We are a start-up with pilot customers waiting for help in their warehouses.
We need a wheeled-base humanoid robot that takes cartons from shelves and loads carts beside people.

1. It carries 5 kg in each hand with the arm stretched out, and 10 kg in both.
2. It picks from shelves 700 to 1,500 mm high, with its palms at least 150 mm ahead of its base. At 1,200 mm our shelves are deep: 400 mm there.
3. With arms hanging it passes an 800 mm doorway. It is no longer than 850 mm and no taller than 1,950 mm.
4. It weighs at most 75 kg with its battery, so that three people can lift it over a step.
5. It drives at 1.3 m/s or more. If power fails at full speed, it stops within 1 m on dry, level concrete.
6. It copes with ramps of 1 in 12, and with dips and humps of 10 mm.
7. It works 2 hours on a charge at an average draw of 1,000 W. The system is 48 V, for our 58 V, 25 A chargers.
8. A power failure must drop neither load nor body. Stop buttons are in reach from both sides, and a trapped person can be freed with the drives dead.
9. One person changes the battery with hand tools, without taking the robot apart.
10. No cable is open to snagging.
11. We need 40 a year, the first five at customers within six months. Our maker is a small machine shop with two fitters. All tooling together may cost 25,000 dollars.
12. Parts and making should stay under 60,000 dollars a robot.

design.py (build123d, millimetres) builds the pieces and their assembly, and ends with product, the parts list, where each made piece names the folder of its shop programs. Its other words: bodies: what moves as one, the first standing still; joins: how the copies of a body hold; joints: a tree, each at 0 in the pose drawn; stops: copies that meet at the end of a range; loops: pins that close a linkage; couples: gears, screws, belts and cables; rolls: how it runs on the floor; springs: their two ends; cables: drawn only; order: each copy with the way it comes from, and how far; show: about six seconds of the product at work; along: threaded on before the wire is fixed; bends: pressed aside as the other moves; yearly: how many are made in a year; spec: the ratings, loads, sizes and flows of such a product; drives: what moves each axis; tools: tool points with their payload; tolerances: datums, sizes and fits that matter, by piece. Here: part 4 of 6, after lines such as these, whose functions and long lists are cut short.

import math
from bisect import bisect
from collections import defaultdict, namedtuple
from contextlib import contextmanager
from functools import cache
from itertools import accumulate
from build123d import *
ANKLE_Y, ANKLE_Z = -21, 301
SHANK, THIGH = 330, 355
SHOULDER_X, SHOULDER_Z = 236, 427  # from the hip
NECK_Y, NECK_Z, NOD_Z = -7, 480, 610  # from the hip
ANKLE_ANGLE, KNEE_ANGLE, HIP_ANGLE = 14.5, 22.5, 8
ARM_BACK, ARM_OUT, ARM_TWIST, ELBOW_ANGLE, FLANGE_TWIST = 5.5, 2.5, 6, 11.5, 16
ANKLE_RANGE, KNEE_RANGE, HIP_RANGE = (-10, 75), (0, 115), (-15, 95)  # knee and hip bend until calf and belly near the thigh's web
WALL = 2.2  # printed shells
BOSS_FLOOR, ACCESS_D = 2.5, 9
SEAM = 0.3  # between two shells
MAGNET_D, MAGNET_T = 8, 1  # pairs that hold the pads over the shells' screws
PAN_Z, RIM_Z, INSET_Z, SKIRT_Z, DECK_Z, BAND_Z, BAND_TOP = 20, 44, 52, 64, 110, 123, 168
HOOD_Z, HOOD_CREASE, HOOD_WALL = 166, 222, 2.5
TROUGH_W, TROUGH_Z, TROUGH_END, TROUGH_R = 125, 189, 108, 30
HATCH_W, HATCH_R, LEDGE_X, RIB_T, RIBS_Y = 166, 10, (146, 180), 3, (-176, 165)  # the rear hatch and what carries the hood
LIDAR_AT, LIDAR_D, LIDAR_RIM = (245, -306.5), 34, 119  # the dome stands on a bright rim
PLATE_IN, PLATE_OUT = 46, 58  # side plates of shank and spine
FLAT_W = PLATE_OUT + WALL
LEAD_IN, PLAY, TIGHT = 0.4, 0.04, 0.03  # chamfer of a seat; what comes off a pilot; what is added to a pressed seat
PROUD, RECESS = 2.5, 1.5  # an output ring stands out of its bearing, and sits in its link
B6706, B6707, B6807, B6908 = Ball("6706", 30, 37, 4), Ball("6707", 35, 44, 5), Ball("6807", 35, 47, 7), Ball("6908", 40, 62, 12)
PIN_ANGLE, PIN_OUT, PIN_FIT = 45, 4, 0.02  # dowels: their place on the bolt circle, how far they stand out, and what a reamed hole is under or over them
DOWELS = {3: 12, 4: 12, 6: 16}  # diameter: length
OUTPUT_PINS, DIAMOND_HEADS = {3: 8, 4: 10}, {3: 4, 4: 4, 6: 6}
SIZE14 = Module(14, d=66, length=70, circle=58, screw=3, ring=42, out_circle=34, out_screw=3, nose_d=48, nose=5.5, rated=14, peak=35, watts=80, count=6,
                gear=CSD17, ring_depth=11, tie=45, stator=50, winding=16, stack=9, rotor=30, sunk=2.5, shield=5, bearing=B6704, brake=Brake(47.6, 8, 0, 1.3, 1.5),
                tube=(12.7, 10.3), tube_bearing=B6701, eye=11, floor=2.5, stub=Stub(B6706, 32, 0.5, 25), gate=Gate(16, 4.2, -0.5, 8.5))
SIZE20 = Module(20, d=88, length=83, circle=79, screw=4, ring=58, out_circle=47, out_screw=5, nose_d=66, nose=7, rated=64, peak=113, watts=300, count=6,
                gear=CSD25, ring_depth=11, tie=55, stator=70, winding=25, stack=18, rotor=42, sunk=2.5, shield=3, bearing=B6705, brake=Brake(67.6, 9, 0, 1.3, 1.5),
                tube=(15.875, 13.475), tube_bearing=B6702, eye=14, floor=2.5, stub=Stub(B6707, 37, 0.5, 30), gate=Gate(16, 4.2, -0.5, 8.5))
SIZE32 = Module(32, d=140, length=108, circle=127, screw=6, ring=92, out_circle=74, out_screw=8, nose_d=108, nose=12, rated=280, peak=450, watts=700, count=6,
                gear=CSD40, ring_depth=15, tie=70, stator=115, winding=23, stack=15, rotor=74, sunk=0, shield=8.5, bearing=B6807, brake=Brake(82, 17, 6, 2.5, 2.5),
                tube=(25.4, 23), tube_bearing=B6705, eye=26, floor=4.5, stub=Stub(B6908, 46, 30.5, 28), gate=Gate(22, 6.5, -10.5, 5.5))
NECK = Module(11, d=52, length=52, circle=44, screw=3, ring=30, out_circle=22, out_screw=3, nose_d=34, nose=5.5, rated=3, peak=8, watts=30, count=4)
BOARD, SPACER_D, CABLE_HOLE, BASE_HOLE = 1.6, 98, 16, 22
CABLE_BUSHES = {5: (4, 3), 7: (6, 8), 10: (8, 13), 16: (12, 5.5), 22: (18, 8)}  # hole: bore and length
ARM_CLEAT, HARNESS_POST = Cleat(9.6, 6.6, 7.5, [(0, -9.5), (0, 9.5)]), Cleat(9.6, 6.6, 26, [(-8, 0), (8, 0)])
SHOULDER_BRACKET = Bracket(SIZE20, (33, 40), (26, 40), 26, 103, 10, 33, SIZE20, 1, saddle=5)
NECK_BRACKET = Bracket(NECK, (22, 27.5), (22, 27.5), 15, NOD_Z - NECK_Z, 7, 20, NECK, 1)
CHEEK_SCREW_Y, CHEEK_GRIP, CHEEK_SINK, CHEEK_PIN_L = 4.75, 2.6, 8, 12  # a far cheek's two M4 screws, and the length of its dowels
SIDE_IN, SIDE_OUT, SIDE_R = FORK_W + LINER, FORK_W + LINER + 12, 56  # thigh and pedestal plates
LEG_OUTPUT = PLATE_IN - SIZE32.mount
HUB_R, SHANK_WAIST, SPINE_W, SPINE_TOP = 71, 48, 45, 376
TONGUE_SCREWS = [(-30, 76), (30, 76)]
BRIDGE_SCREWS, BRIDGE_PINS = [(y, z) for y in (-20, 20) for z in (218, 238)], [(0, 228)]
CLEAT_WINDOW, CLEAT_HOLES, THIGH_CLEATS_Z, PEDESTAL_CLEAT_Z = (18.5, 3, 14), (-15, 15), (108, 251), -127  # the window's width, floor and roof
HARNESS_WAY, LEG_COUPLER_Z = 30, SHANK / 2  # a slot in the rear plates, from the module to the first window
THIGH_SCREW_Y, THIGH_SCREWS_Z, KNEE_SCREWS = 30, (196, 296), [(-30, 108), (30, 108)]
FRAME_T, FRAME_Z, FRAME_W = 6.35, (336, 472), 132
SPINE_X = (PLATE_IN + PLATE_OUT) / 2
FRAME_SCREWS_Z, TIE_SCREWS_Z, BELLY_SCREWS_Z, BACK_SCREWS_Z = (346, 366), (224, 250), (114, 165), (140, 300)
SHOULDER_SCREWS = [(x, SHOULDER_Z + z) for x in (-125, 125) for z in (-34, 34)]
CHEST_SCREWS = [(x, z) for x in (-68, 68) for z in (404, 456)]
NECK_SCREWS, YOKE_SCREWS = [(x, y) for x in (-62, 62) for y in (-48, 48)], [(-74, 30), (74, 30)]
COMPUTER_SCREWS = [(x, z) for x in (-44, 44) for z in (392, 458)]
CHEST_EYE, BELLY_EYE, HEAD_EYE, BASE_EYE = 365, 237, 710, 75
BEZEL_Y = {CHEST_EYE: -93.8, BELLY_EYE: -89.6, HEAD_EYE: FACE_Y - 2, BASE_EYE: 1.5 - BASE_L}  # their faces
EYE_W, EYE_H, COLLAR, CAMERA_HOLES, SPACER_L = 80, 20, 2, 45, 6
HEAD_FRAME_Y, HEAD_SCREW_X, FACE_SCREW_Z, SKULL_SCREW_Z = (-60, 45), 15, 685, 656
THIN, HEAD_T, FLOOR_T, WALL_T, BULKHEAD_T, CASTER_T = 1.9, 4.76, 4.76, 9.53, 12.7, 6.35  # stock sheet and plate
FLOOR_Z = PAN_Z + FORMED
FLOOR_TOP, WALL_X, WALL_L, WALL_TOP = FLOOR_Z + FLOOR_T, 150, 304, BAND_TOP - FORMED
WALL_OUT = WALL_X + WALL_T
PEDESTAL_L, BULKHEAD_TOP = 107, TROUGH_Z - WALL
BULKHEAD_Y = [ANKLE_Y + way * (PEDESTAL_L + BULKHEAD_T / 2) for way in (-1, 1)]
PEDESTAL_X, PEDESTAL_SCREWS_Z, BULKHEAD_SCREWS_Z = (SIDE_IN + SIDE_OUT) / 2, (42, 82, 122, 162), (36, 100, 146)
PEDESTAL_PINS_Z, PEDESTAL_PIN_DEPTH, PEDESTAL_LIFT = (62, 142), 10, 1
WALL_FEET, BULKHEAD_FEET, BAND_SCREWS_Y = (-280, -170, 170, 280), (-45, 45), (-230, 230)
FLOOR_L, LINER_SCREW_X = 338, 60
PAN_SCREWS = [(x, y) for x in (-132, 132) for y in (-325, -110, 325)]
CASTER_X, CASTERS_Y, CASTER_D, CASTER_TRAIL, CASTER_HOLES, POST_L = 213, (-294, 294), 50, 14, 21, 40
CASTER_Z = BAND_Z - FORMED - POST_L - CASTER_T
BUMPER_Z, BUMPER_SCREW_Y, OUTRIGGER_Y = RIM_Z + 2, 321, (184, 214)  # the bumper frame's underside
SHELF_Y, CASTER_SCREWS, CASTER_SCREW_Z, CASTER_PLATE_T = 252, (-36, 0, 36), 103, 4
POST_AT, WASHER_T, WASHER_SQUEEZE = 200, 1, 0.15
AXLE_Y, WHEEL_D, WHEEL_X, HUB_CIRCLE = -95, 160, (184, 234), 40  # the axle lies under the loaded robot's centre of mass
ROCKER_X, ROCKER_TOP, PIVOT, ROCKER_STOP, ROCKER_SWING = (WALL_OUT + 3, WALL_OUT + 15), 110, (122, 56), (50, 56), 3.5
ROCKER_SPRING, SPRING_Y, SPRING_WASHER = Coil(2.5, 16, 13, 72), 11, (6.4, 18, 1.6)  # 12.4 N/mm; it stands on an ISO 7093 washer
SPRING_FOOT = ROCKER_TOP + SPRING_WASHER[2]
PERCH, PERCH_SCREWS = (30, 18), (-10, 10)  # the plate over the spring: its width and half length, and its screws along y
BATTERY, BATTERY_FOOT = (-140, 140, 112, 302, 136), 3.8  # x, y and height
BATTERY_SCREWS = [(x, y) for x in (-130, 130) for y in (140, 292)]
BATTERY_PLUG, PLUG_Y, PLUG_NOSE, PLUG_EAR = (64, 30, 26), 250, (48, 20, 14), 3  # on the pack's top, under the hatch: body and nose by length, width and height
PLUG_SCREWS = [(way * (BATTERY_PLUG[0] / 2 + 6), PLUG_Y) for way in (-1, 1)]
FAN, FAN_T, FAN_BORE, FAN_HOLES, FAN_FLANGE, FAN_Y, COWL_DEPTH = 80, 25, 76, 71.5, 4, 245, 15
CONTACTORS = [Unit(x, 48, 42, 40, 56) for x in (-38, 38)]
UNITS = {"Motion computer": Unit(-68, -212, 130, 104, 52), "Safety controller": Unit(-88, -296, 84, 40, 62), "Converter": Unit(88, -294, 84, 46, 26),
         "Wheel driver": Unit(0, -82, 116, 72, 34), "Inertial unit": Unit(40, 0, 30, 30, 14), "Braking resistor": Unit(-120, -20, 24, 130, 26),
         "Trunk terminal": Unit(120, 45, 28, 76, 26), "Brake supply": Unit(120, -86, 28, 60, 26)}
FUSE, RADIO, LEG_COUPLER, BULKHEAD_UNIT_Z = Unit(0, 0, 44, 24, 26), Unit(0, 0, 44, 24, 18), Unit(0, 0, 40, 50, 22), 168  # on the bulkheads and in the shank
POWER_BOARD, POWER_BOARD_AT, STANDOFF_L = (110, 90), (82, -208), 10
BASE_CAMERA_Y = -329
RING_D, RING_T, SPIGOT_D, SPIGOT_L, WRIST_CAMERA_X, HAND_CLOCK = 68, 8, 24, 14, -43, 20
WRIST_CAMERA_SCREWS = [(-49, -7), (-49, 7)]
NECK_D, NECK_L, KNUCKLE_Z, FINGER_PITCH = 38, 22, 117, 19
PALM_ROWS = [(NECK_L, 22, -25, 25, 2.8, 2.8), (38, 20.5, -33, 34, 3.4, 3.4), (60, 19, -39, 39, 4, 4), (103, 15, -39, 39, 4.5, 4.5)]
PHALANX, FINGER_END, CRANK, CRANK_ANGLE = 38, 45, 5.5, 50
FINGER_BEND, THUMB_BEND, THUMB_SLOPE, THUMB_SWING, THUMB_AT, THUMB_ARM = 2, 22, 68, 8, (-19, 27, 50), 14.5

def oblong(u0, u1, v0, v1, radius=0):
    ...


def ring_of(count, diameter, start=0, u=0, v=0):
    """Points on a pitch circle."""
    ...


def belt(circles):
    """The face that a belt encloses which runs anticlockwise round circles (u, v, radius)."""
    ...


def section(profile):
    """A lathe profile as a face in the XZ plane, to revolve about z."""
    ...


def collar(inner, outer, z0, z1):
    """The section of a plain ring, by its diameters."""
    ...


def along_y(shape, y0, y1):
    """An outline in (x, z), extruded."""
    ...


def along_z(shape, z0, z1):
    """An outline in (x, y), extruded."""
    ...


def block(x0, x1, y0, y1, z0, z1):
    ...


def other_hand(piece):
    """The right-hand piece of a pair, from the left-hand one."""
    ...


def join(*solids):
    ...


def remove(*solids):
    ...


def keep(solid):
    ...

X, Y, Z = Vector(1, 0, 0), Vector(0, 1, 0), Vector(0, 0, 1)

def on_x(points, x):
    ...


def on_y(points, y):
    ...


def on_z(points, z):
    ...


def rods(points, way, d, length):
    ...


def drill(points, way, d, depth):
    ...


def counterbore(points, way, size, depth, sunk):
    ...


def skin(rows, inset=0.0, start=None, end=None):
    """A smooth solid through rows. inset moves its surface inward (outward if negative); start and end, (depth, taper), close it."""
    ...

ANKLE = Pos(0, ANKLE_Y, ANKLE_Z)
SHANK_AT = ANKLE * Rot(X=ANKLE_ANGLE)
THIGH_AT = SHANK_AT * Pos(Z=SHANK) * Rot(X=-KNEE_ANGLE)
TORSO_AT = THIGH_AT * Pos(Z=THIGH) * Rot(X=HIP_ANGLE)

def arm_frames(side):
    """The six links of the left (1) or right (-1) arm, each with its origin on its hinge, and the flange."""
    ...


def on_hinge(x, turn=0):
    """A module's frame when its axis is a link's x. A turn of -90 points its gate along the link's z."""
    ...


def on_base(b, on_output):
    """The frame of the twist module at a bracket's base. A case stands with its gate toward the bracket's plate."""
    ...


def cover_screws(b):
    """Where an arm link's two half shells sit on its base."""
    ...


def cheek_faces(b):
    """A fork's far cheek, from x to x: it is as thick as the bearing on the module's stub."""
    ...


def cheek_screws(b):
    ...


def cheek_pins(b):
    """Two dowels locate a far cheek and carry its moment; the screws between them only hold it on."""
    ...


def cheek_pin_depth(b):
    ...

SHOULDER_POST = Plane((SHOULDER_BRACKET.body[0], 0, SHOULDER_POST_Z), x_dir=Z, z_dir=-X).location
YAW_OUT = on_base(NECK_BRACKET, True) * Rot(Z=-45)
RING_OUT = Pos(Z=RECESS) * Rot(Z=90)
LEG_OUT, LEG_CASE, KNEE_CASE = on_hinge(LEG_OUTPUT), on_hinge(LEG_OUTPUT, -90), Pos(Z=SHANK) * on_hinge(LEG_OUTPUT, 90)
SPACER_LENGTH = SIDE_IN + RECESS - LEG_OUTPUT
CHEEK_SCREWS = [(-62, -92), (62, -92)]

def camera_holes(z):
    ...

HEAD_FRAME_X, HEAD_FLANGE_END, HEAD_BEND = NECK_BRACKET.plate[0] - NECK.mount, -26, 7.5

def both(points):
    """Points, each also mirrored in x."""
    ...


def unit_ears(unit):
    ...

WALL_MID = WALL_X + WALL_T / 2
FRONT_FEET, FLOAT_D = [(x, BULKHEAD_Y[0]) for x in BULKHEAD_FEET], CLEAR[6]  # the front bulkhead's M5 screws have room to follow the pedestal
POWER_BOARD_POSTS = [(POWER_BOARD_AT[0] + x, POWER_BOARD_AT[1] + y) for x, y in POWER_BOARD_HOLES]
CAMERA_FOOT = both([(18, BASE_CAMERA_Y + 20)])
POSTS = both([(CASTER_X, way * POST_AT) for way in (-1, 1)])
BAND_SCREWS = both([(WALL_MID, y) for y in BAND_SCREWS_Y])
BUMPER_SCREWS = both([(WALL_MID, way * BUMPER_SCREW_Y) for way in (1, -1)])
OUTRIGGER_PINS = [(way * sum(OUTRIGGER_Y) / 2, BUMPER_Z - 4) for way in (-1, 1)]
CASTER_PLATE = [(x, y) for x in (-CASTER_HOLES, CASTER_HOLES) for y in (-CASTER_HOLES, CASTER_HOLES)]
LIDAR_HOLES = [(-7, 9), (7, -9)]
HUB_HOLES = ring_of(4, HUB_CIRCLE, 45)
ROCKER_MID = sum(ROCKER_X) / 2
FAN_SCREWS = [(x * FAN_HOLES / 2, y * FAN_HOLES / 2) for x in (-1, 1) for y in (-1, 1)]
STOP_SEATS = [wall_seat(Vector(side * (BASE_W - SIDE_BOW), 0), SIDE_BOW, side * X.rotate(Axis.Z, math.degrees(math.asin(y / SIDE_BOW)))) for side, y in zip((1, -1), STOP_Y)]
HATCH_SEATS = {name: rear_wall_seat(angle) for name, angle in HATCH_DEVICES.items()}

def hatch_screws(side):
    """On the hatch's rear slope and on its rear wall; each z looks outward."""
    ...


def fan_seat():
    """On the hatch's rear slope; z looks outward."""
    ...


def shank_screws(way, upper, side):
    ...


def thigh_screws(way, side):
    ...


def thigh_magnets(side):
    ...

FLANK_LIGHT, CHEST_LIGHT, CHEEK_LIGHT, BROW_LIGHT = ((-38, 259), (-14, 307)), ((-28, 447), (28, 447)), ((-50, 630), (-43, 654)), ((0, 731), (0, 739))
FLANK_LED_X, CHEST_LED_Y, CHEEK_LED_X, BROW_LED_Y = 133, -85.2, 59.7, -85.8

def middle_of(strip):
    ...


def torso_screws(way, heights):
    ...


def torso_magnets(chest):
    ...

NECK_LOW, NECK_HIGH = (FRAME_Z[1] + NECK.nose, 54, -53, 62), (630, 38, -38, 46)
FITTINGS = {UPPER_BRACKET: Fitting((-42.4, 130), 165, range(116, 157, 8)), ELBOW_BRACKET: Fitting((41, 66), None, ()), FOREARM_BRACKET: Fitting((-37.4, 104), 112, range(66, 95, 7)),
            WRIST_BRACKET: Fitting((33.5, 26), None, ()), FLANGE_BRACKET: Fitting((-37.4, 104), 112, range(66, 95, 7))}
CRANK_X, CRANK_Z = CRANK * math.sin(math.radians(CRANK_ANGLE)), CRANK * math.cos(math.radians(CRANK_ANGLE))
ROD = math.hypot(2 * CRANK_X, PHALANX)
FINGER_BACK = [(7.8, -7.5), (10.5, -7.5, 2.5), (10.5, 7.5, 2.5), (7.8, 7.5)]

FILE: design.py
def finger_frames(hand):
    """Each finger's knuckle: z along the open finger, which closes toward -x."""
    return [Pos(0, (k - 1.5) * FINGER_PITCH, KNUCKLE_Z - (10, 2, 0, 2)[k] + 4) * Rot(Z=0 if hand > 0 else 180) for k in range(4)]


THUMB_ROOT = Pos(X=THUMB_ARM) * Rot(Y=THUMB_SLOPE)


def knuckle_lugs(at, back):
    """Two ears with the pins of a phalanx and its rod."""
    ears = [along_y(belt([(0, 0, 7), (-5, -back, 0), (5, -back, 0)]), y, y + 2.8) for y in (-4, 1.2)]
    return [at * solid for solid in ears + rods([(0, -7.4, 0)], Y, 2, 14.8) + rods([(CRANK_X, -4, CRANK_Z)], Y, 1.6, 8)]


def screw_heads(heights):
    """Flush in both sides of a phalanx."""
    for way in (1, -1):
        drill(on_y([(5.6, z) for z in heights], way * 7.5), -way * Y, 2.4, 0.4)


def make_hand_neck():
    with BuildPart() as neck:
        revolve(section([(SPIGOT_D / 2, 0, LEAD_IN), (NECK_D / 2, 0, 1), (NECK_D / 2, 14), (NECK_D / 2 - 1, 14.5), (NECK_D / 2, 15), (NECK_D / 2, NECK_L), (5, NECK_L), (5, SPIGOT_L + 1), (SPIGOT_D / 2, SPIGOT_L + 1)]), Axis.Z)
        for way in (1, -1):
            counterbore([Vector(0, way * NECK_D / 2, 8)], -way * Y, 3, 8, 4)
    return neck.part


@cache
def make_palm(hand):
    if hand < 0:
        return other_hand(make_palm(1))
    x, y, z = THUMB_AT
    with BuildPart() as palm:
        add(skin(PALM_ROWS))
        remove(block(-40, -12, y - 10, 60, z - 10.3, z + 32), block(-40, -7, -60, -FINGER_PITCH, PALM_ROWS[-1][0] - 4, 120))
        join(*[along_z(belt([(x, y, 6.5), (-6, y - 4, 6.5)]), z0, z0 + 5) for z0 in (z - 15.3, z + 10.3)], *rods([(x, y, z - 11)], Z, 3, 22))
        for at in finger_frames(1):
            join(*knuckle_lugs(at, at.position.Z - PALM_ROWS[-1][0] + 1))
    return palm.part


def make_hand_plate(hand):
    rows = [(40, 19, -26, 26, 3, 3), (50, 24, -34, 34, 3.4, 3.4), (78, 26, -37, 37, 3.4, 3.4), (120, 26, -37, 37, 3.2, 3.2)]
    with BuildPart() as plate:
        add(skin(rows))
        keep(block(hand * 13, hand * 40, -50, 50, 0, 200))
        remove(skin(PALM_ROWS, -0.15), block(-20, 20, -50, 50, PALM_ROWS[-1][0] - 0.5, 200))
    return plate.part


def make_thumb_base():
    with BuildPart() as base:
        revolve(section(collar(3.1, 13.6, -10.1, 10.1)), Axis.Z)
        join(*[along_y(belt([(THUMB_ARM, 0, 7), (4, 5, 0), (4, -5, 0)]), y, y + 2.8) for y in (-4, 1.2)], *knuckle_lugs(THUMB_ROOT, 8)[2:])
    return base.part


def make_phalanx():
    with BuildPart() as phalanx:
        join(along_z(FINGER_BACK, 0, PHALANX - 0.4), *[block(0, 8, y, y + 3.3, 0, PHALANX - 0.4) for y in (-7.5, 4.2)])
        join(*[along_y(belt([(0, 0, 7.5), (0, PHALANX, 7.5)]), y, y + 3.3) for y in (-7.5, 4.2)])
        drill([(0, -8, 0), (0, -8, PHALANX)], Y, 2.1, 16)
        screw_heads((12, 26))
    return phalanx.part


def make_phalanx_pad():
    with BuildPart() as pad:
        join(along_z([(3, -8.5), (3, -7.5), (-7.5, -7.5), (-7.5, 7.5), (3, 7.5), (3, 8.5), (-11, 8.5, 4), (-11, -8.5, 4)], 8, PHALANX - 9))
    return pad.part


def make_finger_rod():
    with BuildPart() as rod:
        join(along_y(belt([(0, 0, 1.6), (0, ROD, 1.6)]), -1, 1))
        drill([(0, -1, 0), (0, -1, ROD)], Y, 1.7, 2)
    return rod.part


def make_finger_end():
    """The white back of the last phalanx, with the ears for its pin and its rod."""
    with BuildPart() as end:
        join(along_z([(2, -7.5), (10.5, -7.5, 2.5), (10.5, 7.5, 2.5), (2, 7.5)], 8.5, 34), along_z(FINGER_BACK, 0.4, 8.5), block(-5, 2, -4, 4, 8.5, 12))
        join(*[along_y(belt([(0, 0, 7), (5, 9, 0), (-5, 9, 0)]), y, y + 2.8) for y in (-4, 1.2)], *rods([(0, -7.4, 0)], Y, 2, 14.8), *rods([(-CRANK_X, -4, CRANK_Z)], Y, 1.6, 8))
        screw_heads((13, 29))
    return end.part


def make_fingertip():
    with BuildPart() as tip:
        add(along_z(oblong(-8, 10, -8, 8, 6), 12, FINGER_END))
        fillet(tip.faces().sort_by(Axis.Z)[-1].edges(), 5.5)
        remove(block(2, 12, -10, 10, 0, 34))
    return tip.part


def make_wrist_camera():
    with BuildPart() as camera:
        join(along_z(oblong(-22, 22, -12, 12, 4), 0, 17))
        drill(on_z([(-10, 0), (8, 0)], 17), -Z, 9, 1)
        drill(on_z([(x - WRIST_CAMERA_X, y) for x, y in WRIST_CAMERA_SCREWS], 0), Z, 3, 6)
    return camera.part


# ================================================================ putting it together
PLACES, BODIES = defaultdict(list), defaultdict(list)
JOINS, JOINTS, COUPLES, LOOPS, DRIVES, CABLES, STOPS, SPRINGS, LIPS, TOOLS, GROUPS = ([] for _ in range(11))
BENCHES, BOARDS = [[]], {}
WORLD = Location()


def spot(at, point=(0, 0, 0)):
    return [round(v, 4) for v in (at * Pos(point)).position]


def heading(at, way):
    return [round(v, 7) for v in ((at * Pos(way)).position - at.position).normalized()]


def facing(point, way, across=None):
    return Plane(point, z_dir=way, x_dir=across).location


def place(piece, at, body):
    PLACES[piece].append(at)
    BODIES[body].append(f"{piece}-{len(PLACES[piece])}")
    return BODIES[body][-1]


def put(names, way=None, travel=0, at=WORLD):
    """way is where they come from, or a list of straight moves from their place outward."""
    how = {"path": [list(move) for move in way]} if isinstance(way, list) else {"from": heading(at, way), "travel": travel} if way else {}
    BENCHES[-1].append({"put": list(names), **how})


def fit(piece, at, body, way=None, travel=0, to=(), by="glue"):
    """One copy, brought in from way in its own frame and joined to others."""
    name = place(piece, at, body)
    put([name], way, travel, at)
    JOINS.extend([name, other, by] for other in to)
    return name


def screws(kind, at, points, way, body, well=3):
    """Screws whose heads bear at points and whose shanks point along way."""
    put([place(kind, at * facing(point, -way), body) for point in points], -way, float(kind.rpartition("x")[2]) + well, at)


def dowels(d, length, at, points, way, body, host):
    """Pressed into host, so that they reach from points along way."""
    names = [place(f"Dowel {d}x{length}", at * facing(point, way), body) for point in points]
    put(names, way, length + 2, at)
    JOINS.extend([name, host, "press"] for name in names)


def diamond_pin(d, length, at, point, way, across, body, host):
    """Pressed into host like a dowel, by a keyed punch. Its relieved sides look along across: to the pilot or dowel that locates the same piece."""
    JOINS.append([fit(f"Diamond pin {d}x{length}", at * facing(point, way, across), body, Z, length + 2), host, "press"])


def output_pin(m, out, body, link):
    """Pressed into an arm's bare link on the bench. It slides into the output ring, so that no press bears on the gear's rollers."""
    (u, v), length = m.out_pin[0], OUTPUT_PINS[m.screw]
    diamond_pin(m.screw, length, out, (u, v, length - PIN_OUT), -Z, (u, v, 0), body, link)


@contextmanager
def aside(name, way=None, travel=0, at=WORLD):
    """What is built on a bench of its own, and then brought in as one."""
    BENCHES.append([])
    yield
    GROUPS.append({"group": name, "steps": BENCHES.pop()})
    put(["@" + name], way, travel, at)


def hinge(name, on, moves, at, axis, limits=None, now=0, **more):
    JOINTS.append({"name": name, "type": "hinge", "on": on, "moves": moves, "at": spot(at), "axis": heading(at, axis), **({"range": [v - now for v in limits]} if limits else {}), **more})


def centre_line(legs, radius):
    """Legs are (body, frame, corners). Each corner is rounded to radius, or to its own fourth number, where it has the room; gives leg, point and heading."""
    marks = [(leg, Vector(spot(leg[1], tuple(corner)[:3])), (*corner, radius)[3]) for leg in legs for corner in leg[2]]
    spans = [b[1] - a[1] for a, b in zip(marks, marks[1:])]
    runs = [0, *(mark[2] * math.tan(math.radians(a.get_angle(b)) / 2) for mark, a, b in zip(marks[1:], spans, spans[1:])), 0]
    room = [1, *(min(1, span.length / (a + b + 1e-9)) for span, a, b in zip(spans, runs, runs[1:])), 1]
    line = []
    for k, (leg, corner, _) in enumerate(marks):
        before, after, run = spans[max(k - 1, 0)].normalized(), spans[min(k, len(spans) - 1)].normalized(), runs[k] * min(room[k:k + 2])
        for point, way in [(corner - before * run, before), (corner + after * run, after)] if run > 0.5 else [(corner, (before + after).normalized())]:
            line += [(leg, point, way)] if not line or (point - line[-1][1]).length > 0.5 else []
    return line


def loom(cores, radius, *legs):
    """Loose cores side by side, each (diameter, finish). A leg's fourth item gives their places from there on: along its frame's y."""
    paths, across, places, last = [[] for _ in cores], None, [(0, 0)] * len(cores), None
    for leg, point, way in centre_line(legs, radius):
        if across is not None and last[1].cross(way).length > 1e-6:
            across = across.rotate(Axis((0, 0, 0), last[1].cross(way)), last[1].get_angle(way))
        if len(leg) > 3 and (not last or leg is not last[0]):
            side = Vector(heading(leg[1], Y))
            side = (side - way * side.dot(way)).normalized()
            across, places = -side if across is not None and across.dot(side) < 0 else side, leg[3]
        for path, (u, v) in zip(paths, places):
            moved = point if across is None else point + across * u + way.cross(across) * v
            path.append([leg[0], [round(c, 2) for c in moved], [round(c, 4) for c in way]])
        last = leg, way
    CABLES.extend({"d": d, "finish": finish, "through": path} for (d, finish), path in zip(cores, paths))


def cable(d, *legs, finish="black rubber"):
    loom([(d, finish)], 3.3 * d, *legs)


def bearing(ball, at, inner_body, outer_body, way):
    """Gives its inner and its outer ring."""
    rings = [place(f"Bearing {ball.name} inner", at, inner_body), place(f"Bearing {ball.name} outer", at, outer_body)]
    put(rings, way, 40, at)
    return rings


def module_leads(m, case, body):
    """Three phases from the stator, and the lead of brake and encoders, up through the board and over to its plugs."""
    (x, y), d, top = m.motor_plug, m.wire_d, m.floor - m.length + m.wire_d / 2
    leads = [(m.stator_z - m.winding, (x + k * 2 * d, -y), "orange rubber") for k in (1, 0, -1)] + [(m.encoder_z, (m.signal_plug[0], -m.signal_plug[1]), "black rubber")]
    for way, (start, plug_at, finish) in zip(ring_of(4, 1.42 * d, -45, *m.lead_hole[0]), leads):
        cable(d, (body, case, [(*way, start), (*way, top), (*plug_at, m.board_z - BOARD - 2)]), finish=finish)


def module(m, joint, case, out, fixed, moving, axis, limits, now, speed, way=-Z, travel=130, rides=False, held="nose"):
    """Builds a module on the bench and brings it in. case and out are its frame on the links of its case and of its output; it rides if its case is on the link that swings.
    held names the ends of its case that get a pin for the link."""
    n, rotor, ball = m.size, joint + " rotor", m.bearing
    (u, v), length = m.case_pin[0], DOWELS[m.screw]
    pin = lambda z, way, host: diamond_pin(m.screw, length, case, (u, v, z), way, (u, v, 0), fixed, host)
    with aside(joint + " module", way, travel, case):
        housing = fit(f"Motor housing {n}", case, fixed)
        pin(m.case_z - m.pin_depth, Z, housing)
        stator = fit(f"Stator {n}", case, fixed, -Z, 50, [housing])
        with aside(joint + " rotor", -Z, 70, case):
            shaft = fit(f"Rotor shaft {n}", case, rotor)
            magnets = fit(f"Rotor {n}", case, rotor, -Z, 60, [shaft])
            front = bearing(ball, case * Pos(Z=m.web_z), rotor, fixed, Z)
            rear = bearing(ball, case * Pos(Z=m.rear_z), rotor, fixed, -Z)
            tail = bearing(m.tube_bearing, case * Pos(Z=m.tail_z), moving, rotor, -Z)
        cam = fit(f"Wave generator {n}", case, rotor, Z, 20, [shaft], "press")  # while the shaft's tail can still stand on the press
        with aside(joint + " end shield", -Z, 40, case):
            shield = fit(f"End shield {n}", case, fixed)
            dowels(m.screw, length, case, on_z(m.shield_pin, m.brake_z - min((length - m.shield) / 2, PIN_OUT)), Z, fixed, shield)
            fit(f"Cable bush {m.lead_hole_d + 1}", case * Pos(*m.lead_hole[0], m.brake_z), fixed, -Z, 12, [shield])
            fit(f"Wave washer {ball.name}", case * Pos(Z=m.nest_z + 1), fixed, Z, 16)
        gear = [place(f"{part} {n}", at, body) for part, at, body in (("Output bearing", case, fixed), ("Circular spline", case, fixed), ("Output ring", out, moving), ("Flexspline", out, moving))]
        put(gear, Z, 40, case)
        LIPS.append([fit(f"Output seal {n}", case, fixed, Z, 10, gear[:1], "press"), gear[2]])
        tube = fit(f"Cable tube {n}", out, moving, Z, m.length, [gear[2], tail[0]])
        brake = [place(f"Brake {n}", case, fixed), place(f"Brake disc {n}", case, rotor)]
        put(brake, -Z, 30, case)
        encoder = [place(f"Encoder head {n}", case, fixed), place(f"Motor encoder ring {n}", case, rotor), place(f"Output encoder ring {n}", out, moving)]
        put(encoder, -Z, 15, case)
        fit(f"Drive board {n}", case * Pos(Z=m.board_z) * Rot(X=180), fixed, Z, 10)
        screws(f"Cap screw M{m.board_screw}x{25 if m is SIZE32 else 18}", case, on_z(m.board_holes, m.board_z - BOARD), Z, fixed)
        cover = fit(f"Rear cover {n}", case, fixed, -Z, 40)
        screws(f"Cap screw M{m.screw}x{m.tie}", case, on_z(m.tie_holes, m.tie_z), Z, fixed)
        if "nose" in held:
            pin(m.mount - m.pin_depth, Z, gear[0])
        if "rear" in held:
            pin(m.pin_depth - m.length, -Z, cover)
    JOINS.extend([ring[0], shaft, "press"] for ring in (front, rear))
    JOINS.extend([*pair_of, "glue"] for pair_of in ((front[1], housing), (tail[1], shaft), (encoder[2], tube), (brake[1], shaft), (encoder[1], shaft)))
    hinge(joint, *((moving, fixed) if rides else (fixed, moving)), case, axis, limits, now)
    hinge(rotor, fixed, rotor, case, axis)
    COUPLES.append({"follows": rotor, "drive": joint, "ratio": m.gear.ratio if rides else -m.gear.ratio, "between": [cam, gear[3]], "unit": True})
    DRIVES.append({"joint": joint, "by": [stator, magnets], "rated": m.rated, "peak": m.peak, "speed": speed, "brake": True})
    module_leads(m, case, fixed)
    BOARDS[joint] = (m, case, fixed)
    return cover


def mount_screws(m, case, body):
    screws(f"Cap screw M{m.screw}x{ {3: 8, 4: 10, 6: 16}[m.screw]}", case, on_z(m.mount_holes, -PROUD - m.screw - 0.4), -Z, body)


def output_screws(m, out, body, grip, length):
    screws(f"Cap screw M{m.out_screw}x{length}", out, on_z(m.out_holes, grip), -Z, body)


def rear_screws(m, case, body, grip, length):
    screws(f"Cap screw M{m.screw}x{length}", case, on_z(m.rear_holes, -m.length - grip), Z, body)


def cover_screw(size, at, points, way, body, length=None):
    screws(f"Button screw M{size}x{length or 2 * size + 2}", at, [point + way * BOSS_FLOOR for point in points], -way, body, 80)


def camera_eye(at, z, body, trim):
    frame = at * facing((0, BEZEL_Y[z], z), -Y, X)
    bezel = fit("Camera bezel", frame, body, Z, 12, [trim])
    fit("Camera window", frame, body, Z, 6, [bezel])


def magnetic(piece, at, body, seats, shell_at, way, travel):
    """A pad that comes off by hand. shell_at gives the copy under each of its seats."""
    under = [fit("Magnet", at * plane.location * Pos(Z=-MAGNET_T), body, Z, 5, [shell_at(plane.origin)]) for plane in seats]
    with aside(f"{body} {piece.lower()}", way, travel, at):
        pad = fit(piece, at, body)
        for plane, other in zip(seats, under):
            JOINS.append([fit("Magnet", at * plane.location, body, -Z, 5, [pad]), other, "magnet"])


def lamp(at, tip, way, body, shell):
    """An LED that is bonded into a shell from inside."""
    return fit("LED", at * facing(Vector(tip) - way * 8.6, way), body, -Z, 12, [shell])


def cleat(at, z, body):
    """Holds the harness on a drive plate; from here to the next coupler it is free to twist."""
    frame = at * facing((SIDE_OUT, 0, z), X, Y)
    fit("Cable cleat", frame, body, Z, 10)
    screws("Cap screw M3x8", frame, on_z([(x, 0) for x in CLEAT_HOLES], CLEAT_WINDOW[1]), -Z, body)


def mount_unit(name, unit, at, body="base", travel=180):
    """A boxed unit on the face z = 0 of at."""
    fit(name, at * Pos(unit.x, unit.y), body, Z, travel)
    screws("Button screw M4x6", at, on_z(unit_ears(unit), 2), -Z, body)


ON_FLOOR = Pos(Z=FLOOR_TOP)
FUSE_AT, RADIO_AT = (facing((0, y + way * BULKHEAD_T / 2, BULKHEAD_UNIT_Z), way * Y, X) for way, y in ((1, BULKHEAD_Y[1]), (-1, BULKHEAD_Y[0])))
SPACER_GRIP = SIDE_OUT - LEG_OUTPUT
REAR_GRIP = PLATE_OUT - PLATE_IN - RECESS - SIZE32.screw - 0.4


def leg_joint_ends(out, fixed, moving, cover):
    """The output spacer on one side of a leg module, the far bearing on the other; its retaining compound is of a grade that lets go by hand tools."""
    with aside(f"{fixed} to {moving} spacer", Z, 10, out):
        dowels(SIZE32.screw, 28, out, on_z(SIZE32.out_pin, (SPACER_LENGTH - 28) / 2), Z, moving, fit("Output spacer", out, moving))
    inner, outer = bearing(B6908, out * Pos(Z=-LEG_OUTPUT - SIDE_OUT), fixed, moving, -Z)
    JOINS.append([inner, cover, "glue"])
    return outer


def build_foot():
    """The shank with ankle and knee, between its pedestal plates."""
    ankle, knee = SHANK_AT * LEG_CASE, SHANK_AT * KNEE_CASE
    fit("Shank drive plate", SHANK_AT, "shank")
    ankle_cover = module(SIZE32, "ankle", ankle, ANKLE * LEG_OUT, "shank", "base", Z, ANKLE_RANGE, ANKLE_ANGLE, 45, rides=True, held="nose and rear")
    mount_screws(SIZE32, ankle, "shank")
    knee_cover = module(SIZE32, "knee", knee, THIGH_AT * LEG_OUT, "shank", "thigh", -Z, KNEE_RANGE, KNEE_ANGLE, 60, held="nose and rear")
    mount_screws(SIZE32, knee, "shank")
    with aside("shank rear plate", -X, 60, SHANK_AT):
        fit("Shank rear plate", SHANK_AT, "shank")
        mount_unit("Leg coupler", LEG_COUPLER, SHANK_AT * facing((-PLATE_IN, 0, LEG_COUPLER_Z), X, Y), "shank", 30)
    shells = []
    for case in (ankle, knee):
        rear_screws(SIZE32, case, "shank", REAR_GRIP, 16)
    for way, face in ((-1, "front"), (1, "rear")):
        shells += [fit(f"{part} shell {face}", SHANK_AT, "shank", way * Y, 190) for part in ("Shank", "Knee")]
        for side in (1, -1):
            cover_screw(4, SHANK_AT, shank_screws(way, False, side), side * X, "shank")
            screws("Button screw M4x10", SHANK_AT, [point + side * X * WALL for point in shank_screws(way, True, side)], -side * X, "shank")
    fit("Knee pad", SHANK_AT, "shank", -Y, 40, shells[:2])
    far_ankle, far_knee = leg_joint_ends(ANKLE * LEG_OUT, "shank", "base", ankle_cover), leg_joint_ends(THIGH_AT * LEG_OUT, "shank", "thigh", knee_cover)
    for side, kind in ((1, "drive"), (-1, "far")):
        turned = ANKLE * Rot(Z=90 - 90 * side)
        with aside(f"pedestal {kind} side", side * X, 110):
            plate = fit(f"Pedestal {kind} plate", ANKLE, "base")
            fit("Ankle liner", turned, "base", -X, 20, [plate])
            for way in (1, -1) if side > 0 else ():
                low, high = (Vector(PEDESTAL_X, ANKLE_Y + way * (PEDESTAL_L - PEDESTAL_PIN_DEPTH), z) for z in PEDESTAL_PINS_Z)
                dowels(6, 16, WORLD, [low], way * Y, "base", plate)
                diamond_pin(6, 16, WORLD, high, way * Y, Z, "base", plate)
        if side > 0:
            output_screws(SIZE32, ANKLE * LEG_OUT, "base", SPACER_GRIP, 40)
            cleat(ANKLE, PEDESTAL_CLEAT_Z, "base")
        else:
            JOINS.append([far_ankle, plate, "glue"])
        fit("Ankle cheek", turned, "base", X, 70)
        cover_screw(4, turned, on_x(CHEEK_SCREWS, SIDE_OUT), X, "base")
    return far_knee


def side_wall(side):
    with aside(f"{HANDS[side]} side wall", side * X, 30):
        wall = fit("Side wall", Pos(X=0 if side > 0 else -WALL_X - WALL_OUT), "base")
        dowels(8, 20, WORLD, on_x([*OUTRIGGER_PINS, ROCKER_STOP], side * (WALL_X + 1)), side * X, "base", wall)
    stop = BODIES["base"][-1]
    screws("Countersunk screw M5x16", WORLD, on_z([(side * WALL_MID, y) for y in WALL_FEET], FLOOR_Z), Z, "base")
    for kind, y in zip(("Button", "Countersunk"), BULKHEAD_Y):
        screws(f"{kind} screw M5x20", WORLD, on_x([(y, z) for z in BULKHEAD_SCREWS_Z], side * WALL_OUT), -side * X, "base")
    return stop


def caster(swivel, under, body):
    roll = under * facing((0, CASTER_TRAIL, CASTER_D / 2), X)
    parts = [place("Caster plate", under, body), place("Caster fork", under, swivel), place("Caster wheel", roll, swivel + " wheel")]
    put(parts, -Z, 20)
    screws("Button screw M5x10", under, on_z(CASTER_PLATE, CASTER_Z - CASTER_PLATE_T), Z, body)
    hinge(swivel, body, swivel, under * Pos(Z=CASTER_Z - 8), Z)
    hinge(swivel + " wheel", swivel, swivel + " wheel", roll, Z)
    WHEELS.append([swivel + " wheel", parts[2]])


def build_corner(side, way):
    """A caster under its bridge, in front (-1) or behind (1), with a post for the deck. Two opposite corners carry a lidar."""
    name, turned = f"{'front' if way < 0 else 'rear'} {HANDS[side]} caster", Rot(Z=90 - 90 * side)
    with aside(name, [(0, -10, 0)] * (way > 0) + [(0, 0, 170)]):  # a rear wheel trails under the bumper frame
        fit("Caster bridge", Pos(side * CASTER_X, way * SHELF_Y) * turned, "base")
        fit(f"Deck post {POST_L}", Pos(side * CASTER_X, way * POST_AT, CASTER_Z + CASTER_T), "base", Z, 10)
        screws("Cap screw M4x16", WORLD, [Vector(side * CASTER_X, way * POST_AT, CASTER_Z)], Z, "base")
        if side != way:
            at = turned * Pos(LIDAR_AT)
            put([place(part, at * Pos(Z=CASTER_Z + CASTER_T), "base") for part in ("Lidar", "Lidar dome")], Z, 10)
            screws("Countersunk screw M3x12", at, on_z(LIDAR_HOLES, CASTER_Z), Z, "base")
        caster(name, Pos(side * CASTER_X, CASTERS_Y[way > 0]), "base")
    screws("Cap screw M6x16", WORLD, on_x([(y + way * SHELF_Y, CASTER_SCREW_Z) for y in CASTER_SCREWS], side * (WALL_OUT + CASTER_T)), -side * X, "base")

def build_running_gear(side, stop):
    hand, turned = HANDS[side], Rot(Z=90 - 90 * side)
    rocker, wheel = hand + " rocker", hand + " wheel"
    axle, pivot = facing((side * ROCKER_X[1], AXLE_Y, WHEEL_D / 2), side * X, Y), facing((side * WALL_OUT, *PIVOT), side * X)
    foot, head = (Pos(side * ROCKER_MID, SPRING_Y, z) * turned for z in (SPRING_FOOT, WALL_TOP))
    hinge(rocker, "base", rocker, Pos(side * ROCKER_MID, *PIVOT), X, (-ROCKER_SWING, ROCKER_SWING))
    hinge(wheel, rocker, wheel, Pos(side * sum(WHEEL_X) / 2, AXLE_Y, WHEEL_D / 2), X)
    with aside(rocker, [(side * 10, 0, 0), (0, 0, -170)]):
        arm = fit("Rocker " + hand, Pos(X=side * ROCKER_MID), rocker)
        fit("Rocker bush", pivot, rocker, -Z, 20, [arm], "press")
        hub = [place("Hub motor stator", axle, rocker), place("Hub motor wheel", axle, wheel)]
        put(hub, Z, 20, axle)
        screws("Cap screw M6x16", axle, on_z(HUB_HOLES, 6.4 - 12), Z, rocker)
        fit("Spring washer", foot * Pos(Z=-SPRING_WASHER[2]), rocker, Z, 10)
        screws("Cap screw M6x12", foot, [Vector()], -Z, rocker)
    fit("Rocker pivot", pivot, "base", Z, 45)
    fit("Pivot nut", pivot * Pos(Z=-WALL_T - 6), "base", -Z, 12)
    spring = fit("Rocker spring", foot, "base", Z, 70)
    with aside(hand + " spring perch", Z, 30):
        fit("Spring perch", head, "base")
        screws("Cap screw M6x8", head, [Vector()], Z, "base")
    screws("Button screw M5x20", head, on_z([(WALL_MID - ROCKER_MID, y) for y in PERCH_SCREWS], CASTER_T), -Z, "base")
    SPRINGS.append({"copy": spring, "from": [rocker, spot(foot)], "to": ["base", spot(head)]})
    STOPS.extend({"joint": rocker, "at": end, "between": [arm, stop]} for end in (-ROCKER_SWING, ROCKER_SWING))
    DRIVES.append({"joint": wheel, "by": hub, "rated": 8, "peak": 22, "speed": 1080, "brake": True})
    WHEELS.append([wheel, hub[1]])
    for way in (-1, 1):
        build_corner(side, way)


WHEELS, HANDS = [], {1: "left", -1: "right"}


def build_base():
    """The rear bulkhead is the datum: the foot is drawn against it, and the front one against the foot."""
    pedestal_screws = lambda way: screws("Cap screw M6x25", WORLD, on_y(both([(PEDESTAL_X, z) for z in PEDESTAL_SCREWS_Z]), ANKLE_Y + way * (PEDESTAL_L + BULKHEAD_T)), -way * Y, "base")
    fit("Floor plate", WORLD, "base")
    fit("Bulkhead", Pos(Y=BULKHEAD_Y[1]), "base", Z, 20)
    screws("Countersunk screw M5x16", WORLD, on_z([(x, BULKHEAD_Y[1]) for x in BULKHEAD_FEET], FLOOR_Z), Z, "base")
    for unit in CONTACTORS:
        mount_unit("Contactor", unit, ON_FLOOR)
    for name in ("Wheel driver", "Inertial unit", "Braking resistor", "Trunk terminal", "Brake supply"):
        mount_unit(name, UNITS[name], ON_FLOOR)
    with aside("foot", [(0, -8, 0), (0, 0, 170)]):
        far_knee = build_foot()
    pedestal_screws(1)
    fit("Bulkhead", Pos(Y=BULKHEAD_Y[0]), "base", -Y, 20)
    pedestal_screws(-1)
    screws("Button screw M5x16", WORLD, on_z(FRONT_FEET, FLOOR_Z), Z, "base")
    mount_unit("Main fuse", FUSE, FUSE_AT, travel=30)
    mount_unit("Radio", RADIO, RADIO_AT, travel=30)
    for name in ("Motion computer", "Safety controller", "Converter"):
        mount_unit(name, UNITS[name], ON_FLOOR)
    put([place("Board standoff", Pos(x, y, FLOOR_TOP), "base") for x, y in POWER_BOARD_POSTS], Z, 20)
    screws("Countersunk screw M3x10", WORLD, on_z(POWER_BOARD_POSTS, FLOOR_Z), Z, "base")
    fit("Power board", Pos(*POWER_BOARD_AT, FLOOR_TOP + STANDOFF_L), "base", Z, 150)
    screws("Cap screw M3x6", WORLD, on_z(POWER_BOARD_POSTS, FLOOR_TOP + STANDOFF_L + BOARD), -Z, "base")
    stops = {side: side_wall(side) for side in HANDS}
    with aside("bumper", Z, 720):
        frame = fit("Bumper frame", WORLD, "base")
        rim = place("Bumper rim", WORLD, "base")
        BENCHES[-1].append({"put": [rim], "in_place": "wound"})
        JOINS.append([rim, frame, "glue"])
        fit("Skirt inset", WORLD, "base", Z, 90, [rim])
    screws("Button screw M5x16", WORLD, on_z(BUMPER_SCREWS, BUMPER_Z + FLOOR_T), -Z, "base")
    with aside("base camera", Z, 80):
        fit("Camera foot", WORLD, "base")
        fit("Depth camera", facing((0, BASE_CAMERA_Y, BASE_EYE), -Y, X), "base", Z, 10)
        screws("Cap screw M3x8", WORLD, on_y(camera_holes(BASE_EYE), BASE_CAMERA_Y + THIN), -Y, "base")
    screws("Button screw M4x6", WORLD, on_z(CAMERA_FOOT, FLOOR_TOP + THIN), -Z, "base")
    for side, stop in stops.items():
        build_running_gear(side, stop)
    with aside("apron", Z, 720):
        skirt = fit("Skirt", WORLD, "base")
        fit("Deck", WORLD, "base", Z, 10, [skirt])
        camera_eye(WORLD, BASE_EYE, "base", fit("Fascia", WORLD, "base", -Y, 30, [skirt]))
    put([place("Rubber washer", Pos(x, y, BAND_Z), "base") for x, y in POSTS], Z, 10)
    screws("Button screw M4x10", WORLD, on_z(POSTS, BAND_Z + WASHER_T - WASHER_SQUEEZE), -Z, "base")
    fit("Band", WORLD, "base", Z, 620)
    screws("Button screw M4x10", WORLD, on_z(BAND_SCREWS[:2], BAND_TOP), -Z, "base")
    fit("Trough liner rear", WORLD, "base", Y, 360)
    screws("Button screw M4x10", WORLD, on_z(both([(LINER_SCREW_X, BULKHEAD_Y[1])]), TROUGH_Z), -Z, "base")
    fit("Belly pan", WORLD, "base", -Z, 50)
    screws("Button screw M3x6", WORLD, on_z(PAN_SCREWS, PAN_Z), Z, "base")
    return far_knee


def panel_device(name, plane):
    fit(name, plane.location * Pos(Z=0.03), "base", Z, 40)
    fit("Backing washer", plane.location * Pos(Z=-HOOD_WALL - 1.75), "base", -Z, 36)
    fit("Panel nut", plane.location * Pos(Z=-HOOD_WALL - 5.75), "base", -Z, 32)


def build_hood():
    """Hood, battery and hatch go on the finished robot, and come off it the same way."""
    with aside("hood", [(0, 0, 8), (0, -760, 0)]):
        hood = fit("Hood", WORLD, "base")
        fit("Trough liner front", WORLD, "base", Y, 660, [hood])
        for side, hand in HANDS.items():
            fit(f"Hood rib {hand}", WORLD, "base", -Z, 130, [hood])
            with aside(hand + " hatch cheek", -Z, 190):
                cheek = fit(f"Hatch cheek {hand}", WORLD, "base")
                for plane in hatch_screws(side):
                    fit("Insert M4", plane.location * Pos(Z=-HOOD_WALL - 0.4), "base", Z, 10, [cheek])
            JOINS.append([cheek, hood, "glue"])
        for plane in STOP_SEATS:
            panel_device("Stop button", plane)
    screws("Button screw M4x10", WORLD, on_z(both([(LINER_SCREW_X, BULKHEAD_Y[0])]), TROUGH_Z), -Z, "base")
    screws("Button screw M4x12", WORLD, on_z(BAND_SCREWS[2:], BAND_TOP + RIB_T), -Z, "base", 150)
    fit("Battery", WORLD, "base", [(0, 0, 145), (0, 260, 0)])
    screws("Cap screw M4x8", WORLD, on_z(BATTERY_SCREWS, FLOOR_TOP + BATTERY_FOOT), -Z, "base", 140)
    fit("Battery plug", WORLD, "base", Z, 40)
    screws("Cap screw M4x10", WORLD, on_z(PLUG_SCREWS, FLOOR_TOP + BATTERY[4] + PLUG_EAR), -Z, "base", 30)
    with aside("hatch", Y + Z / 2, 260):
        hatch, fan = fit("Hatch", WORLD, "base"), fan_seat().location * Pos(Z=-COWL_DEPTH)
        fit("Fan cowl", WORLD, "base", -fan_seat().z_dir, 20, [hatch])
        fit("Fan", fan, "base", -Z, 20)
        screws("Tapping screw 2.9x13", fan, on_z(FAN_SCREWS, -FAN_FLANGE), Z, "base", 25)
        for name, plane in HATCH_SEATS.items():
            panel_device(name, plane)
    for plane in hatch_screws(1) + hatch_screws(-1):
        screws("Button screw M4x8", plane.location, [Vector(0, 0, 0.03)], -Z, "base")


SHOULDER = Pos(Z=SHOULDER_Z)
YAW = TORSO_AT * Pos(0, NECK_Y, NECK_Z)
NECK_AT = TORSO_AT * Pos(0, NECK_Y, NOD_Z) * Rot(X=180)
NOD = NECK_AT * on_hinge(HEAD_FRAME_X)


def neck_actuator(joint, case, out, fixed, moving, axis, limits):
    parts = [place("Neck actuator", case, fixed), place("Neck actuator output", out, moving)]
    put(parts, -Z, 20, case)
    mount_screws(NECK, case, fixed)
    hinge(joint, fixed, moving, case, axis, limits)
    DRIVES.append({"joint": joint, "by": parts, "rated": NECK.rated, "peak": NECK.peak, "speed": 120, "brake": True})


def body_camera(z):
    put([place("Camera spacer", TORSO_AT * facing((x, -SPINE_W - FRAME_T, z), -Y), "torso") for x, z in camera_holes(z)], -Y, 10, TORSO_AT)
    fit("Depth camera", TORSO_AT * facing((0, -SPINE_W - FRAME_T - SPACER_L, z), -Y, X), "torso", Z, 10)
    screws("Cap screw M3x18", TORSO_AT, on_y(camera_holes(z), -SPINE_W), -Y, "torso")


def build_torso_frame():
    at, hip, front = TORSO_AT, TORSO_AT * LEG_CASE, TORSO_AT * Rot(Z=180)
    fit("Spine drive plate", at, "torso")
    cover = module(SIZE32, "hip", hip, THIGH_AT * Pos(Z=THIGH) * LEG_OUT, "torso", "thigh", Z, HIP_RANGE, HIP_ANGLE, 60, rides=True, held="nose and rear")
    mount_screws(SIZE32, hip, "torso")
    fit("Spine rear plate", at, "torso", -X, 60)
    rear_screws(SIZE32, hip, "torso", REAR_GRIP, 16)
    for way, face in ((-1, "front"), (1, "rear")):
        fit(f"Tongue shell {face}", at, "torso", way * Y, 180)
    for side, hand in ((1, "left"), (-1, "right")):
        fit(f"Hip guard {hand}", at, "torso", side * X, 60)
        screws("Button screw M4x12", at, on_x(TONGUE_SCREWS, side * (FLAT_W + WALL)), -side * X, "torso")
    far = leg_joint_ends(THIGH_AT * Pos(Z=THIGH) * LEG_OUT, "torso", "thigh", cover)
    with aside("rear spine tie", Y, 40, at):
        fit("Spine tie", at, "torso")
        fit("Junction block", at * facing((0, SPINE_W, BELLY_EYE), -Y, X), "torso", Z, 10)
        screws("Cap screw M3x12", at, on_y(camera_holes(BELLY_EYE), SPINE_W + FRAME_T), -Y, "torso")
    fit("Chest frame", at, "torso", Y, 20)
    for side, hand in ((1, "left"), (-1, "right")):
        plate = at * SHOULDER * Rot(Z=90 - 90 * side)
        case = plate * on_hinge(FRAME_W + PROUD)
        with aside(hand + " shoulder", -Y, 110, at):
            fit("Shoulder plate", plate, "torso")
            module(SIZE20, hand + " shoulder pitch", case, arm_frames(side)[0] * on_base(SHOULDER_BRACKET, True), "torso", hand + " shoulder", -side * Z, (-170, 170), -ARM_BACK, 120)
            mount_screws(SIZE20, case, "torso")
    for piece, z in (("Spine tie", BELLY_EYE), ("Chest frame", CHEST_EYE)):
        with aside("front " + piece.lower(), -Y, 30, at):
            plate = fit(piece, front, "torso")
            if z == BELLY_EYE:
                fit(f"Cable bush {CABLE_HOLE}", front * facing((0, SPINE_W, z), Y), "torso", -Z, 10, [plate])
            body_camera(z)
    for frame in (at, front):
        screws("Cap screw M5x16", frame, on_y(both([(SPINE_X, z) for z in FRAME_SCREWS_Z + TIE_SCREWS_Z]), SPINE_W + FRAME_T), -Y, "torso")
        screws("Button screw M5x16", frame, on_y(SHOULDER_SCREWS, SPINE_W + FRAME_T), -Y, "torso")
    fit("Vision computer", at * facing((0, SPINE_W + FRAME_T, 425), Y, X), "torso", Z, 20)
    screws("Cap screw M4x8", at, on_y(COMPUTER_SCREWS, SPINE_W + FRAME_T + 3), -Y, "torso")
    yaw_out = NECK_AT * YAW_OUT
    with aside("neck", Z, 70, at):
        fit("Neck plate", at, "torso")
        neck_actuator("neck yaw", YAW, yaw_out, "torso", "neck", Z, (-80, 80))
        bracket = fit("Neck bracket", NECK_AT, "neck", -Z, 20)
        fit(f"Cable bush {CABLE_HOLE}", NECK_AT * Pos(Z=NECK_BRACKET.reach - RECESS - CABLE_BUSHES[CABLE_HOLE][1]), "neck", -Z, 10, [bracket])
        output_screws(NECK, yaw_out, "neck", NECK_BRACKET.base - RECESS, 12)
        neck_actuator("neck pitch", NOD, NOD, "neck", "head", Z, (-20, 45))
    screws("Cap screw M3x12", at, on_z(NECK_SCREWS, NECK_LOW[0]), -Z, "torso")
    return far


def build_thigh(far_knee):
    at, liners = THIGH_AT, {1: "left", -1: "right"}

    def side_plate(side, kind):
        plate = fit(f"Thigh {kind} plate", at, "thigh")
        fit(f"Knee liner {liners[side]}", at, "thigh", -side * X, 20, [plate])
        fit("Hip liner", at * Rot(Z=90 - 90 * side), "thigh", -X, 20, [plate])
        return plate

    with aside("thigh drive side", X, 170, at):
        side_plate(1, "drive")
        with aside("thigh bridge", -X, 100, at):
            bridge = fit("Thigh bridge", at, "thigh")
            for side in (1, -1):
                dowels(8, 20, at, on_x(BRIDGE_PINS, side * (SIDE_IN - 11)), side * X, "thigh", bridge)
        screws("Cap screw M6x25", at, on_x(BRIDGE_SCREWS, SIDE_OUT), -X, "thigh")
    output_screws(SIZE32, at * LEG_OUT, "thigh", SPACER_GRIP, 40)
    with aside("torso frame", -X, 260, at):
        far_hip = build_torso_frame()
    output_screws(SIZE32, at * Pos(Z=THIGH) * LEG_OUT, "thigh", SPACER_GRIP, 40)
    with aside("thigh far side", -X, 170, at):
        plate = side_plate(-1, "far")
    JOINS.extend([ring, plate, "glue"] for ring in (far_knee, far_hip))
    screws("Cap screw M6x25", at, on_x(BRIDGE_SCREWS, -SIDE_OUT), X, "thigh")
    for z in THIGH_CLEATS_Z:
        cleat(at, z, "thigh")
    shells = []
    for way, face in ((-1, "front"), (1, "rear")):
        shells.append(fit(f"Thigh shell {face}", at, "thigh", way * Y, 210))
        for side in (1, -1):
            cover_screw(4, at, thigh_screws(way, side), side * X, "thigh")
    for side in (1, -1):
        turned = at * Rot(Z=90 - 90 * side)
        cheek = fit("Knee cheek", turned, "thigh", X, 60)
        cover_screw(4, turned, on_x(KNEE_SCREWS, SIDE_OUT), X, "thigh")
        magnetic(f"Thigh pad {liners[side]}", at, "thigh", thigh_magnets(side), lambda point: shells[point.Y > 0], side * X, 50)
        fit("Knee cap", turned, "thigh", X, 20, [cheek])


def build_torso_covers():
    at, hands = TORSO_AT, ((1, "left"), (-1, "right"))
    fit("Neck sleeve", at, "torso", Z, 180, ["Neck plate-1"])
    fit("Shoulder yoke", at, "torso", Z, 260)
    cover_screw(4, at, on_z(YOKE_SCREWS, NECK_LOW[0]), Z, "torso", 8)
    with aside("belly", -Y, 130, at):
        belly = fit("Belly shell", at, "torso")
        for side, hand in hands:
            lamp(at, (side * FLANK_LED_X, *middle_of(FLANK_LIGHT)), side * X, "torso", belly)
            fit(f"Flank light {hand}", at, "torso", side * X, 20, [belly])
    cover_screw(4, at, torso_screws(-1, BELLY_SCREWS_Z), -Y, "torso")
    with aside("chest", -Y, 130, at):
        chest = fit("Chest shell", at, "torso")
        lamp(at, (0, CHEST_LED_Y, CHEST_LIGHT[0][1]), -Y, "torso", chest)
    cover_screw(4, at, on_y(CHEST_SCREWS, -SPINE_W - FRAME_T), -Y, "torso", 8)
    for piece, shell, z in (("Belly surround", belly, BELLY_EYE), ("Chest band", chest, CHEST_EYE)):
        camera_eye(at, z, "torso", fit(piece, at, "torso", -Y, 90, [shell]))
    for piece in ("Chest light", "Chest trim"):
        fit(piece, at, "torso", -Y, 90, [chest])
    magnetic("Belly plate", at, "torso", torso_magnets(False), lambda point: belly, -Y, 90)
    magnetic("Chest plate", at, "torso", torso_magnets(True), lambda point: chest, -Y, 90)
    fit("Back shell lower", at, "torso", Y, 130)
    cover_screw(4, at, torso_screws(1, BACK_SCREWS_Z), Y, "torso")
    back = fit("Back shell upper", at, "torso", Y, 130)
    cover_screw(4, at, on_y(CHEST_SCREWS, SPINE_W + FRAME_T), Y, "torso", 8)
    fit("Back hump", at, "torso", Y, 100, [back])


def build_head():
    at, front, hands = TORSO_AT, HEAD_FRAME_Y[0], ((1, "left"), (-1, "right"))
    with aside("head frame", Z, 60, at):
        fit("Head frame", at, "head")
        fit("Head camera", at * facing((0, front, HEAD_EYE), -Y, X), "head", Z, 10)
        screws("Cap screw M3x10", at, on_y(both([(HEAD_SCREW_X, HEAD_EYE)]), front + HEAD_T), -Y, "head")
    output_screws(NECK, NOD, "head", HEAD_T, 10)
    with aside("face", -Y, 130, at):
        face = fit("Face", at, "head")
        camera_eye(at, HEAD_EYE, "head", fit("Visor", at, "head", -Y, 20, [face]))
        lamp(at, (0, BROW_LED_Y, middle_of(BROW_LIGHT)[1]), -Y, "head", face)
        fit("Brow light", at, "head", -Y, 20, [face])
        for side, hand in hands:
            lamp(at, (side * CHEEK_LED_X, *middle_of(CHEEK_LIGHT)), side * X, "head", face)
            fit(f"Cheek light {hand}", at, "head", side * X, 20, [face])
    screws("Tapping screw 2.9x13", at, on_y(both([(HEAD_SCREW_X, FACE_SCREW_Z)]), front + HEAD_T), -Y, "head")
    skull = fit("Skull", at, "head", Y, 100)
    screws("Button screw M3x6", at, on_y(both([(HEAD_SCREW_X, SKULL_SCREW_Z)]), HEAD_FRAME_Y[1] + BOSS_FLOOR), -Y, "head")
    for side, hand in hands:
        fit(f"Ear panel {hand}", at, "head", side * X, 30, [skull])
        fit(f"Ear trim {hand}", at, "head", side * X, 30, [face])

def finger(name, on, at, bend, limits, fixed, rated, peak):
    """A driven phalanx, and a last one that a crossed rod curls with it."""
    first, pin = at * Rot(Y=-bend), Vector(CRANK_X, 0, CRANK_Z)
    last = lambda curl: Rot(Y=-bend) * Pos(Z=PHALANX) * Rot(Y=-curl)
    eye_at = lambda curl: (last(curl) * Pos(-CRANK_X, 0, CRANK_Z)).position
    low, high = -20, 80
    for _ in range(30):
        curl = (low + high) / 2
        low, high = (curl, high) if (eye_at(curl) - pin).length > ROD else (low, curl)
    end, rod = at * last(curl), at * facing(pin, eye_at(curl) - pin, Y.cross(eye_at(curl) - pin))
    parts = [place("Phalanx", first, name), place("Phalanx pad", first, name), place("Finger rod", rod, name + " rod"), place("Finger end", end, name + " end"), place("Fingertip", end, name + " end")]
    hinge(name, on, name, at, -Y, limits, bend)
    hinge(name + " rod", on, name + " rod", rod, -Y)
    hinge(name + " end", name, name + " end", end, -Y)
    LOOPS.append({"between": [name + " rod", name + " end"], "at": spot(at, eye_at(curl)), "axis": heading(at, Y)})
    DRIVES.append({"joint": name, "by": [fixed, parts[0]], "rated": rated, "peak": peak, "speed": 260, "brake": True})
    return parts


def ring_frame(side):
    """The wrist ring, with its camera toward the body."""
    return arm_frames(side)[-1] * Rot(Z=90 - 90 * side)


def build_hand(side, hand, flange):
    body, ring = hand + " hand", ring_frame(side)
    with aside(hand + " wrist ring", Z, 20, flange):
        plate = fit("Wrist ring", ring, body)
        output_pin(SIZE14, ring * RING_OUT, body, plate)
        fit("Cable bush 10", ring * Pos(Z=RING_T + SPIGOT_L + 0.5 - CABLE_BUSHES[10][1]), body, Z, 16, [plate])
        fit("Wrist camera", ring * Pos(WRIST_CAMERA_X, 0, RING_T), body, Z, 10)
        screws("Cap screw M3x8", ring, on_z(WRIST_CAMERA_SCREWS, 3.4), Z, body)
    output_screws(SIZE14, ring * RING_OUT, body, RING_T - 3.5 - RECESS, 8)
    at = flange * Pos(Z=RING_T) * Rot(Z=side * HAND_CLOCK)
    parts = [place("Hand neck", ring * Pos(Z=RING_T), body), place(f"Palm {hand}", at, body), place(f"Hand plate {hand}", at, body)]
    for digit, knuckle in zip(("little", "ring", "middle", "index"), finger_frames(side)):
        parts += finger(f"{hand} {digit} finger", body, at * knuckle, FINGER_BEND, (0, 80), parts[1], 0.9, 1.3)
    root = at * Pos(side * THUMB_AT[0], *THUMB_AT[1:]) * Rot(Z=90 + side * (90 - THUMB_SWING))
    parts.append(place("Thumb base", root, hand + " thumb swing"))
    hinge(hand + " thumb swing", body, hand + " thumb swing", root, -side * Z, (0, 70), THUMB_SWING)
    DRIVES.append({"joint": hand + " thumb swing", "by": [parts[1], parts[-1]], "rated": 1, "peak": 1.5, "speed": 130, "brake": True})
    parts += finger(hand + " thumb", hand + " thumb swing", root * THUMB_ROOT, THUMB_BEND, (5, 45), parts[-1], 1.3, 1.8)
    put(parts, Z, 30, flange)
    for way in (1, -1):
        screws("Cap screw M3x8", ring, [Vector(0, way * (NECK_D / 2 - 4), RING_T + 8)], -way * Y, body, 30)
    TOOLS.append({"on": parts[1], "at": spot(at, (-side * 30, 0, 90)), "payload_kg": 5})


def arm_shells(piece, b, at, body, cap=None, fork=None):
    shells = []
    for side, half in ((1, "drive side"), (-1, "far side")):
        shells.append(fit(f"{piece} shell {half}", at, body, side * X, 70))
        cover_screw(3, at, [cover_screws(b)[side < 0]], b.back * Y, body)
        if cap:
            fit(cap, at * facing((side * fork.outer, 0, 0), side * X, Z), body, Z, 10, shells[-1:])
    screws("Tapping screw 2.9x9.5", at, on_x([FITTINGS[b].screw], -SEAM / 2 - BOSS_FLOOR), X, body, 40)
    return shells


def bracket_on_output(piece, b, at, body, travel=20):
    """With its output pins, and a bush in its base, where the cable leaves the module."""
    with aside(f"{body} bracket", -Z, travel, at):
        bracket = fit(piece, at, body)
        output_pin(b.twist, at * on_base(b, True), body, bracket)
        if b.cheek:
            output_pin(b.hinge, at * hinge_frame(b), body, bracket)
        fit(f"Cable bush {BASE_HOLE}", at * Pos(Z=b.reach - b.base), body, Z, 12, [bracket])
        if b is SHOULDER_BRACKET:  # on the robot, the torso's covers would be in the driver's way
            arm_cleat("Harness post", HARNESS_POST, at * SHOULDER_POST, body)


def hinge_frame(fork_bracket, turn=0):
    return on_hinge(fork_bracket.plate[0] + RECESS, turn)


def close_fork(piece, b, at, drum_link, fork_link, cover):
    """The far cheek, with its bearing bonded in, slides on the module's stub, and its screws draw it on to the two dowels."""
    (face, outer), size = cheek_faces(b), b.cheek[1]
    dowels(size, CHEEK_PIN_L, at, on_x(cheek_pins(b), face + cheek_pin_depth(b)), -X, fork_link, next(name for name in BODIES[fork_link] if "bracket" in name))
    pins = BODIES[fork_link][-2:]
    with aside(f"{fork_link} far cheek", -X, 20, at):
        cheek = fit(piece, at, fork_link)
        inner, ring = bearing(b.hinge.stub.bearing, at * facing((outer, 0, 0), X), drum_link, fork_link, Z)
    JOINS.extend([[ring, cheek, "glue"], [inner, cover, "glue"], *([pin, cheek, "press"] for pin in pins)])
    screws("Button screw M4x10", at, on_x(cheek_screws(b), face - CHEEK_GRIP), X, fork_link)


def grip(fork_bracket):
    return fork_bracket.plate[1] - fork_bracket.plate[0] - RECESS
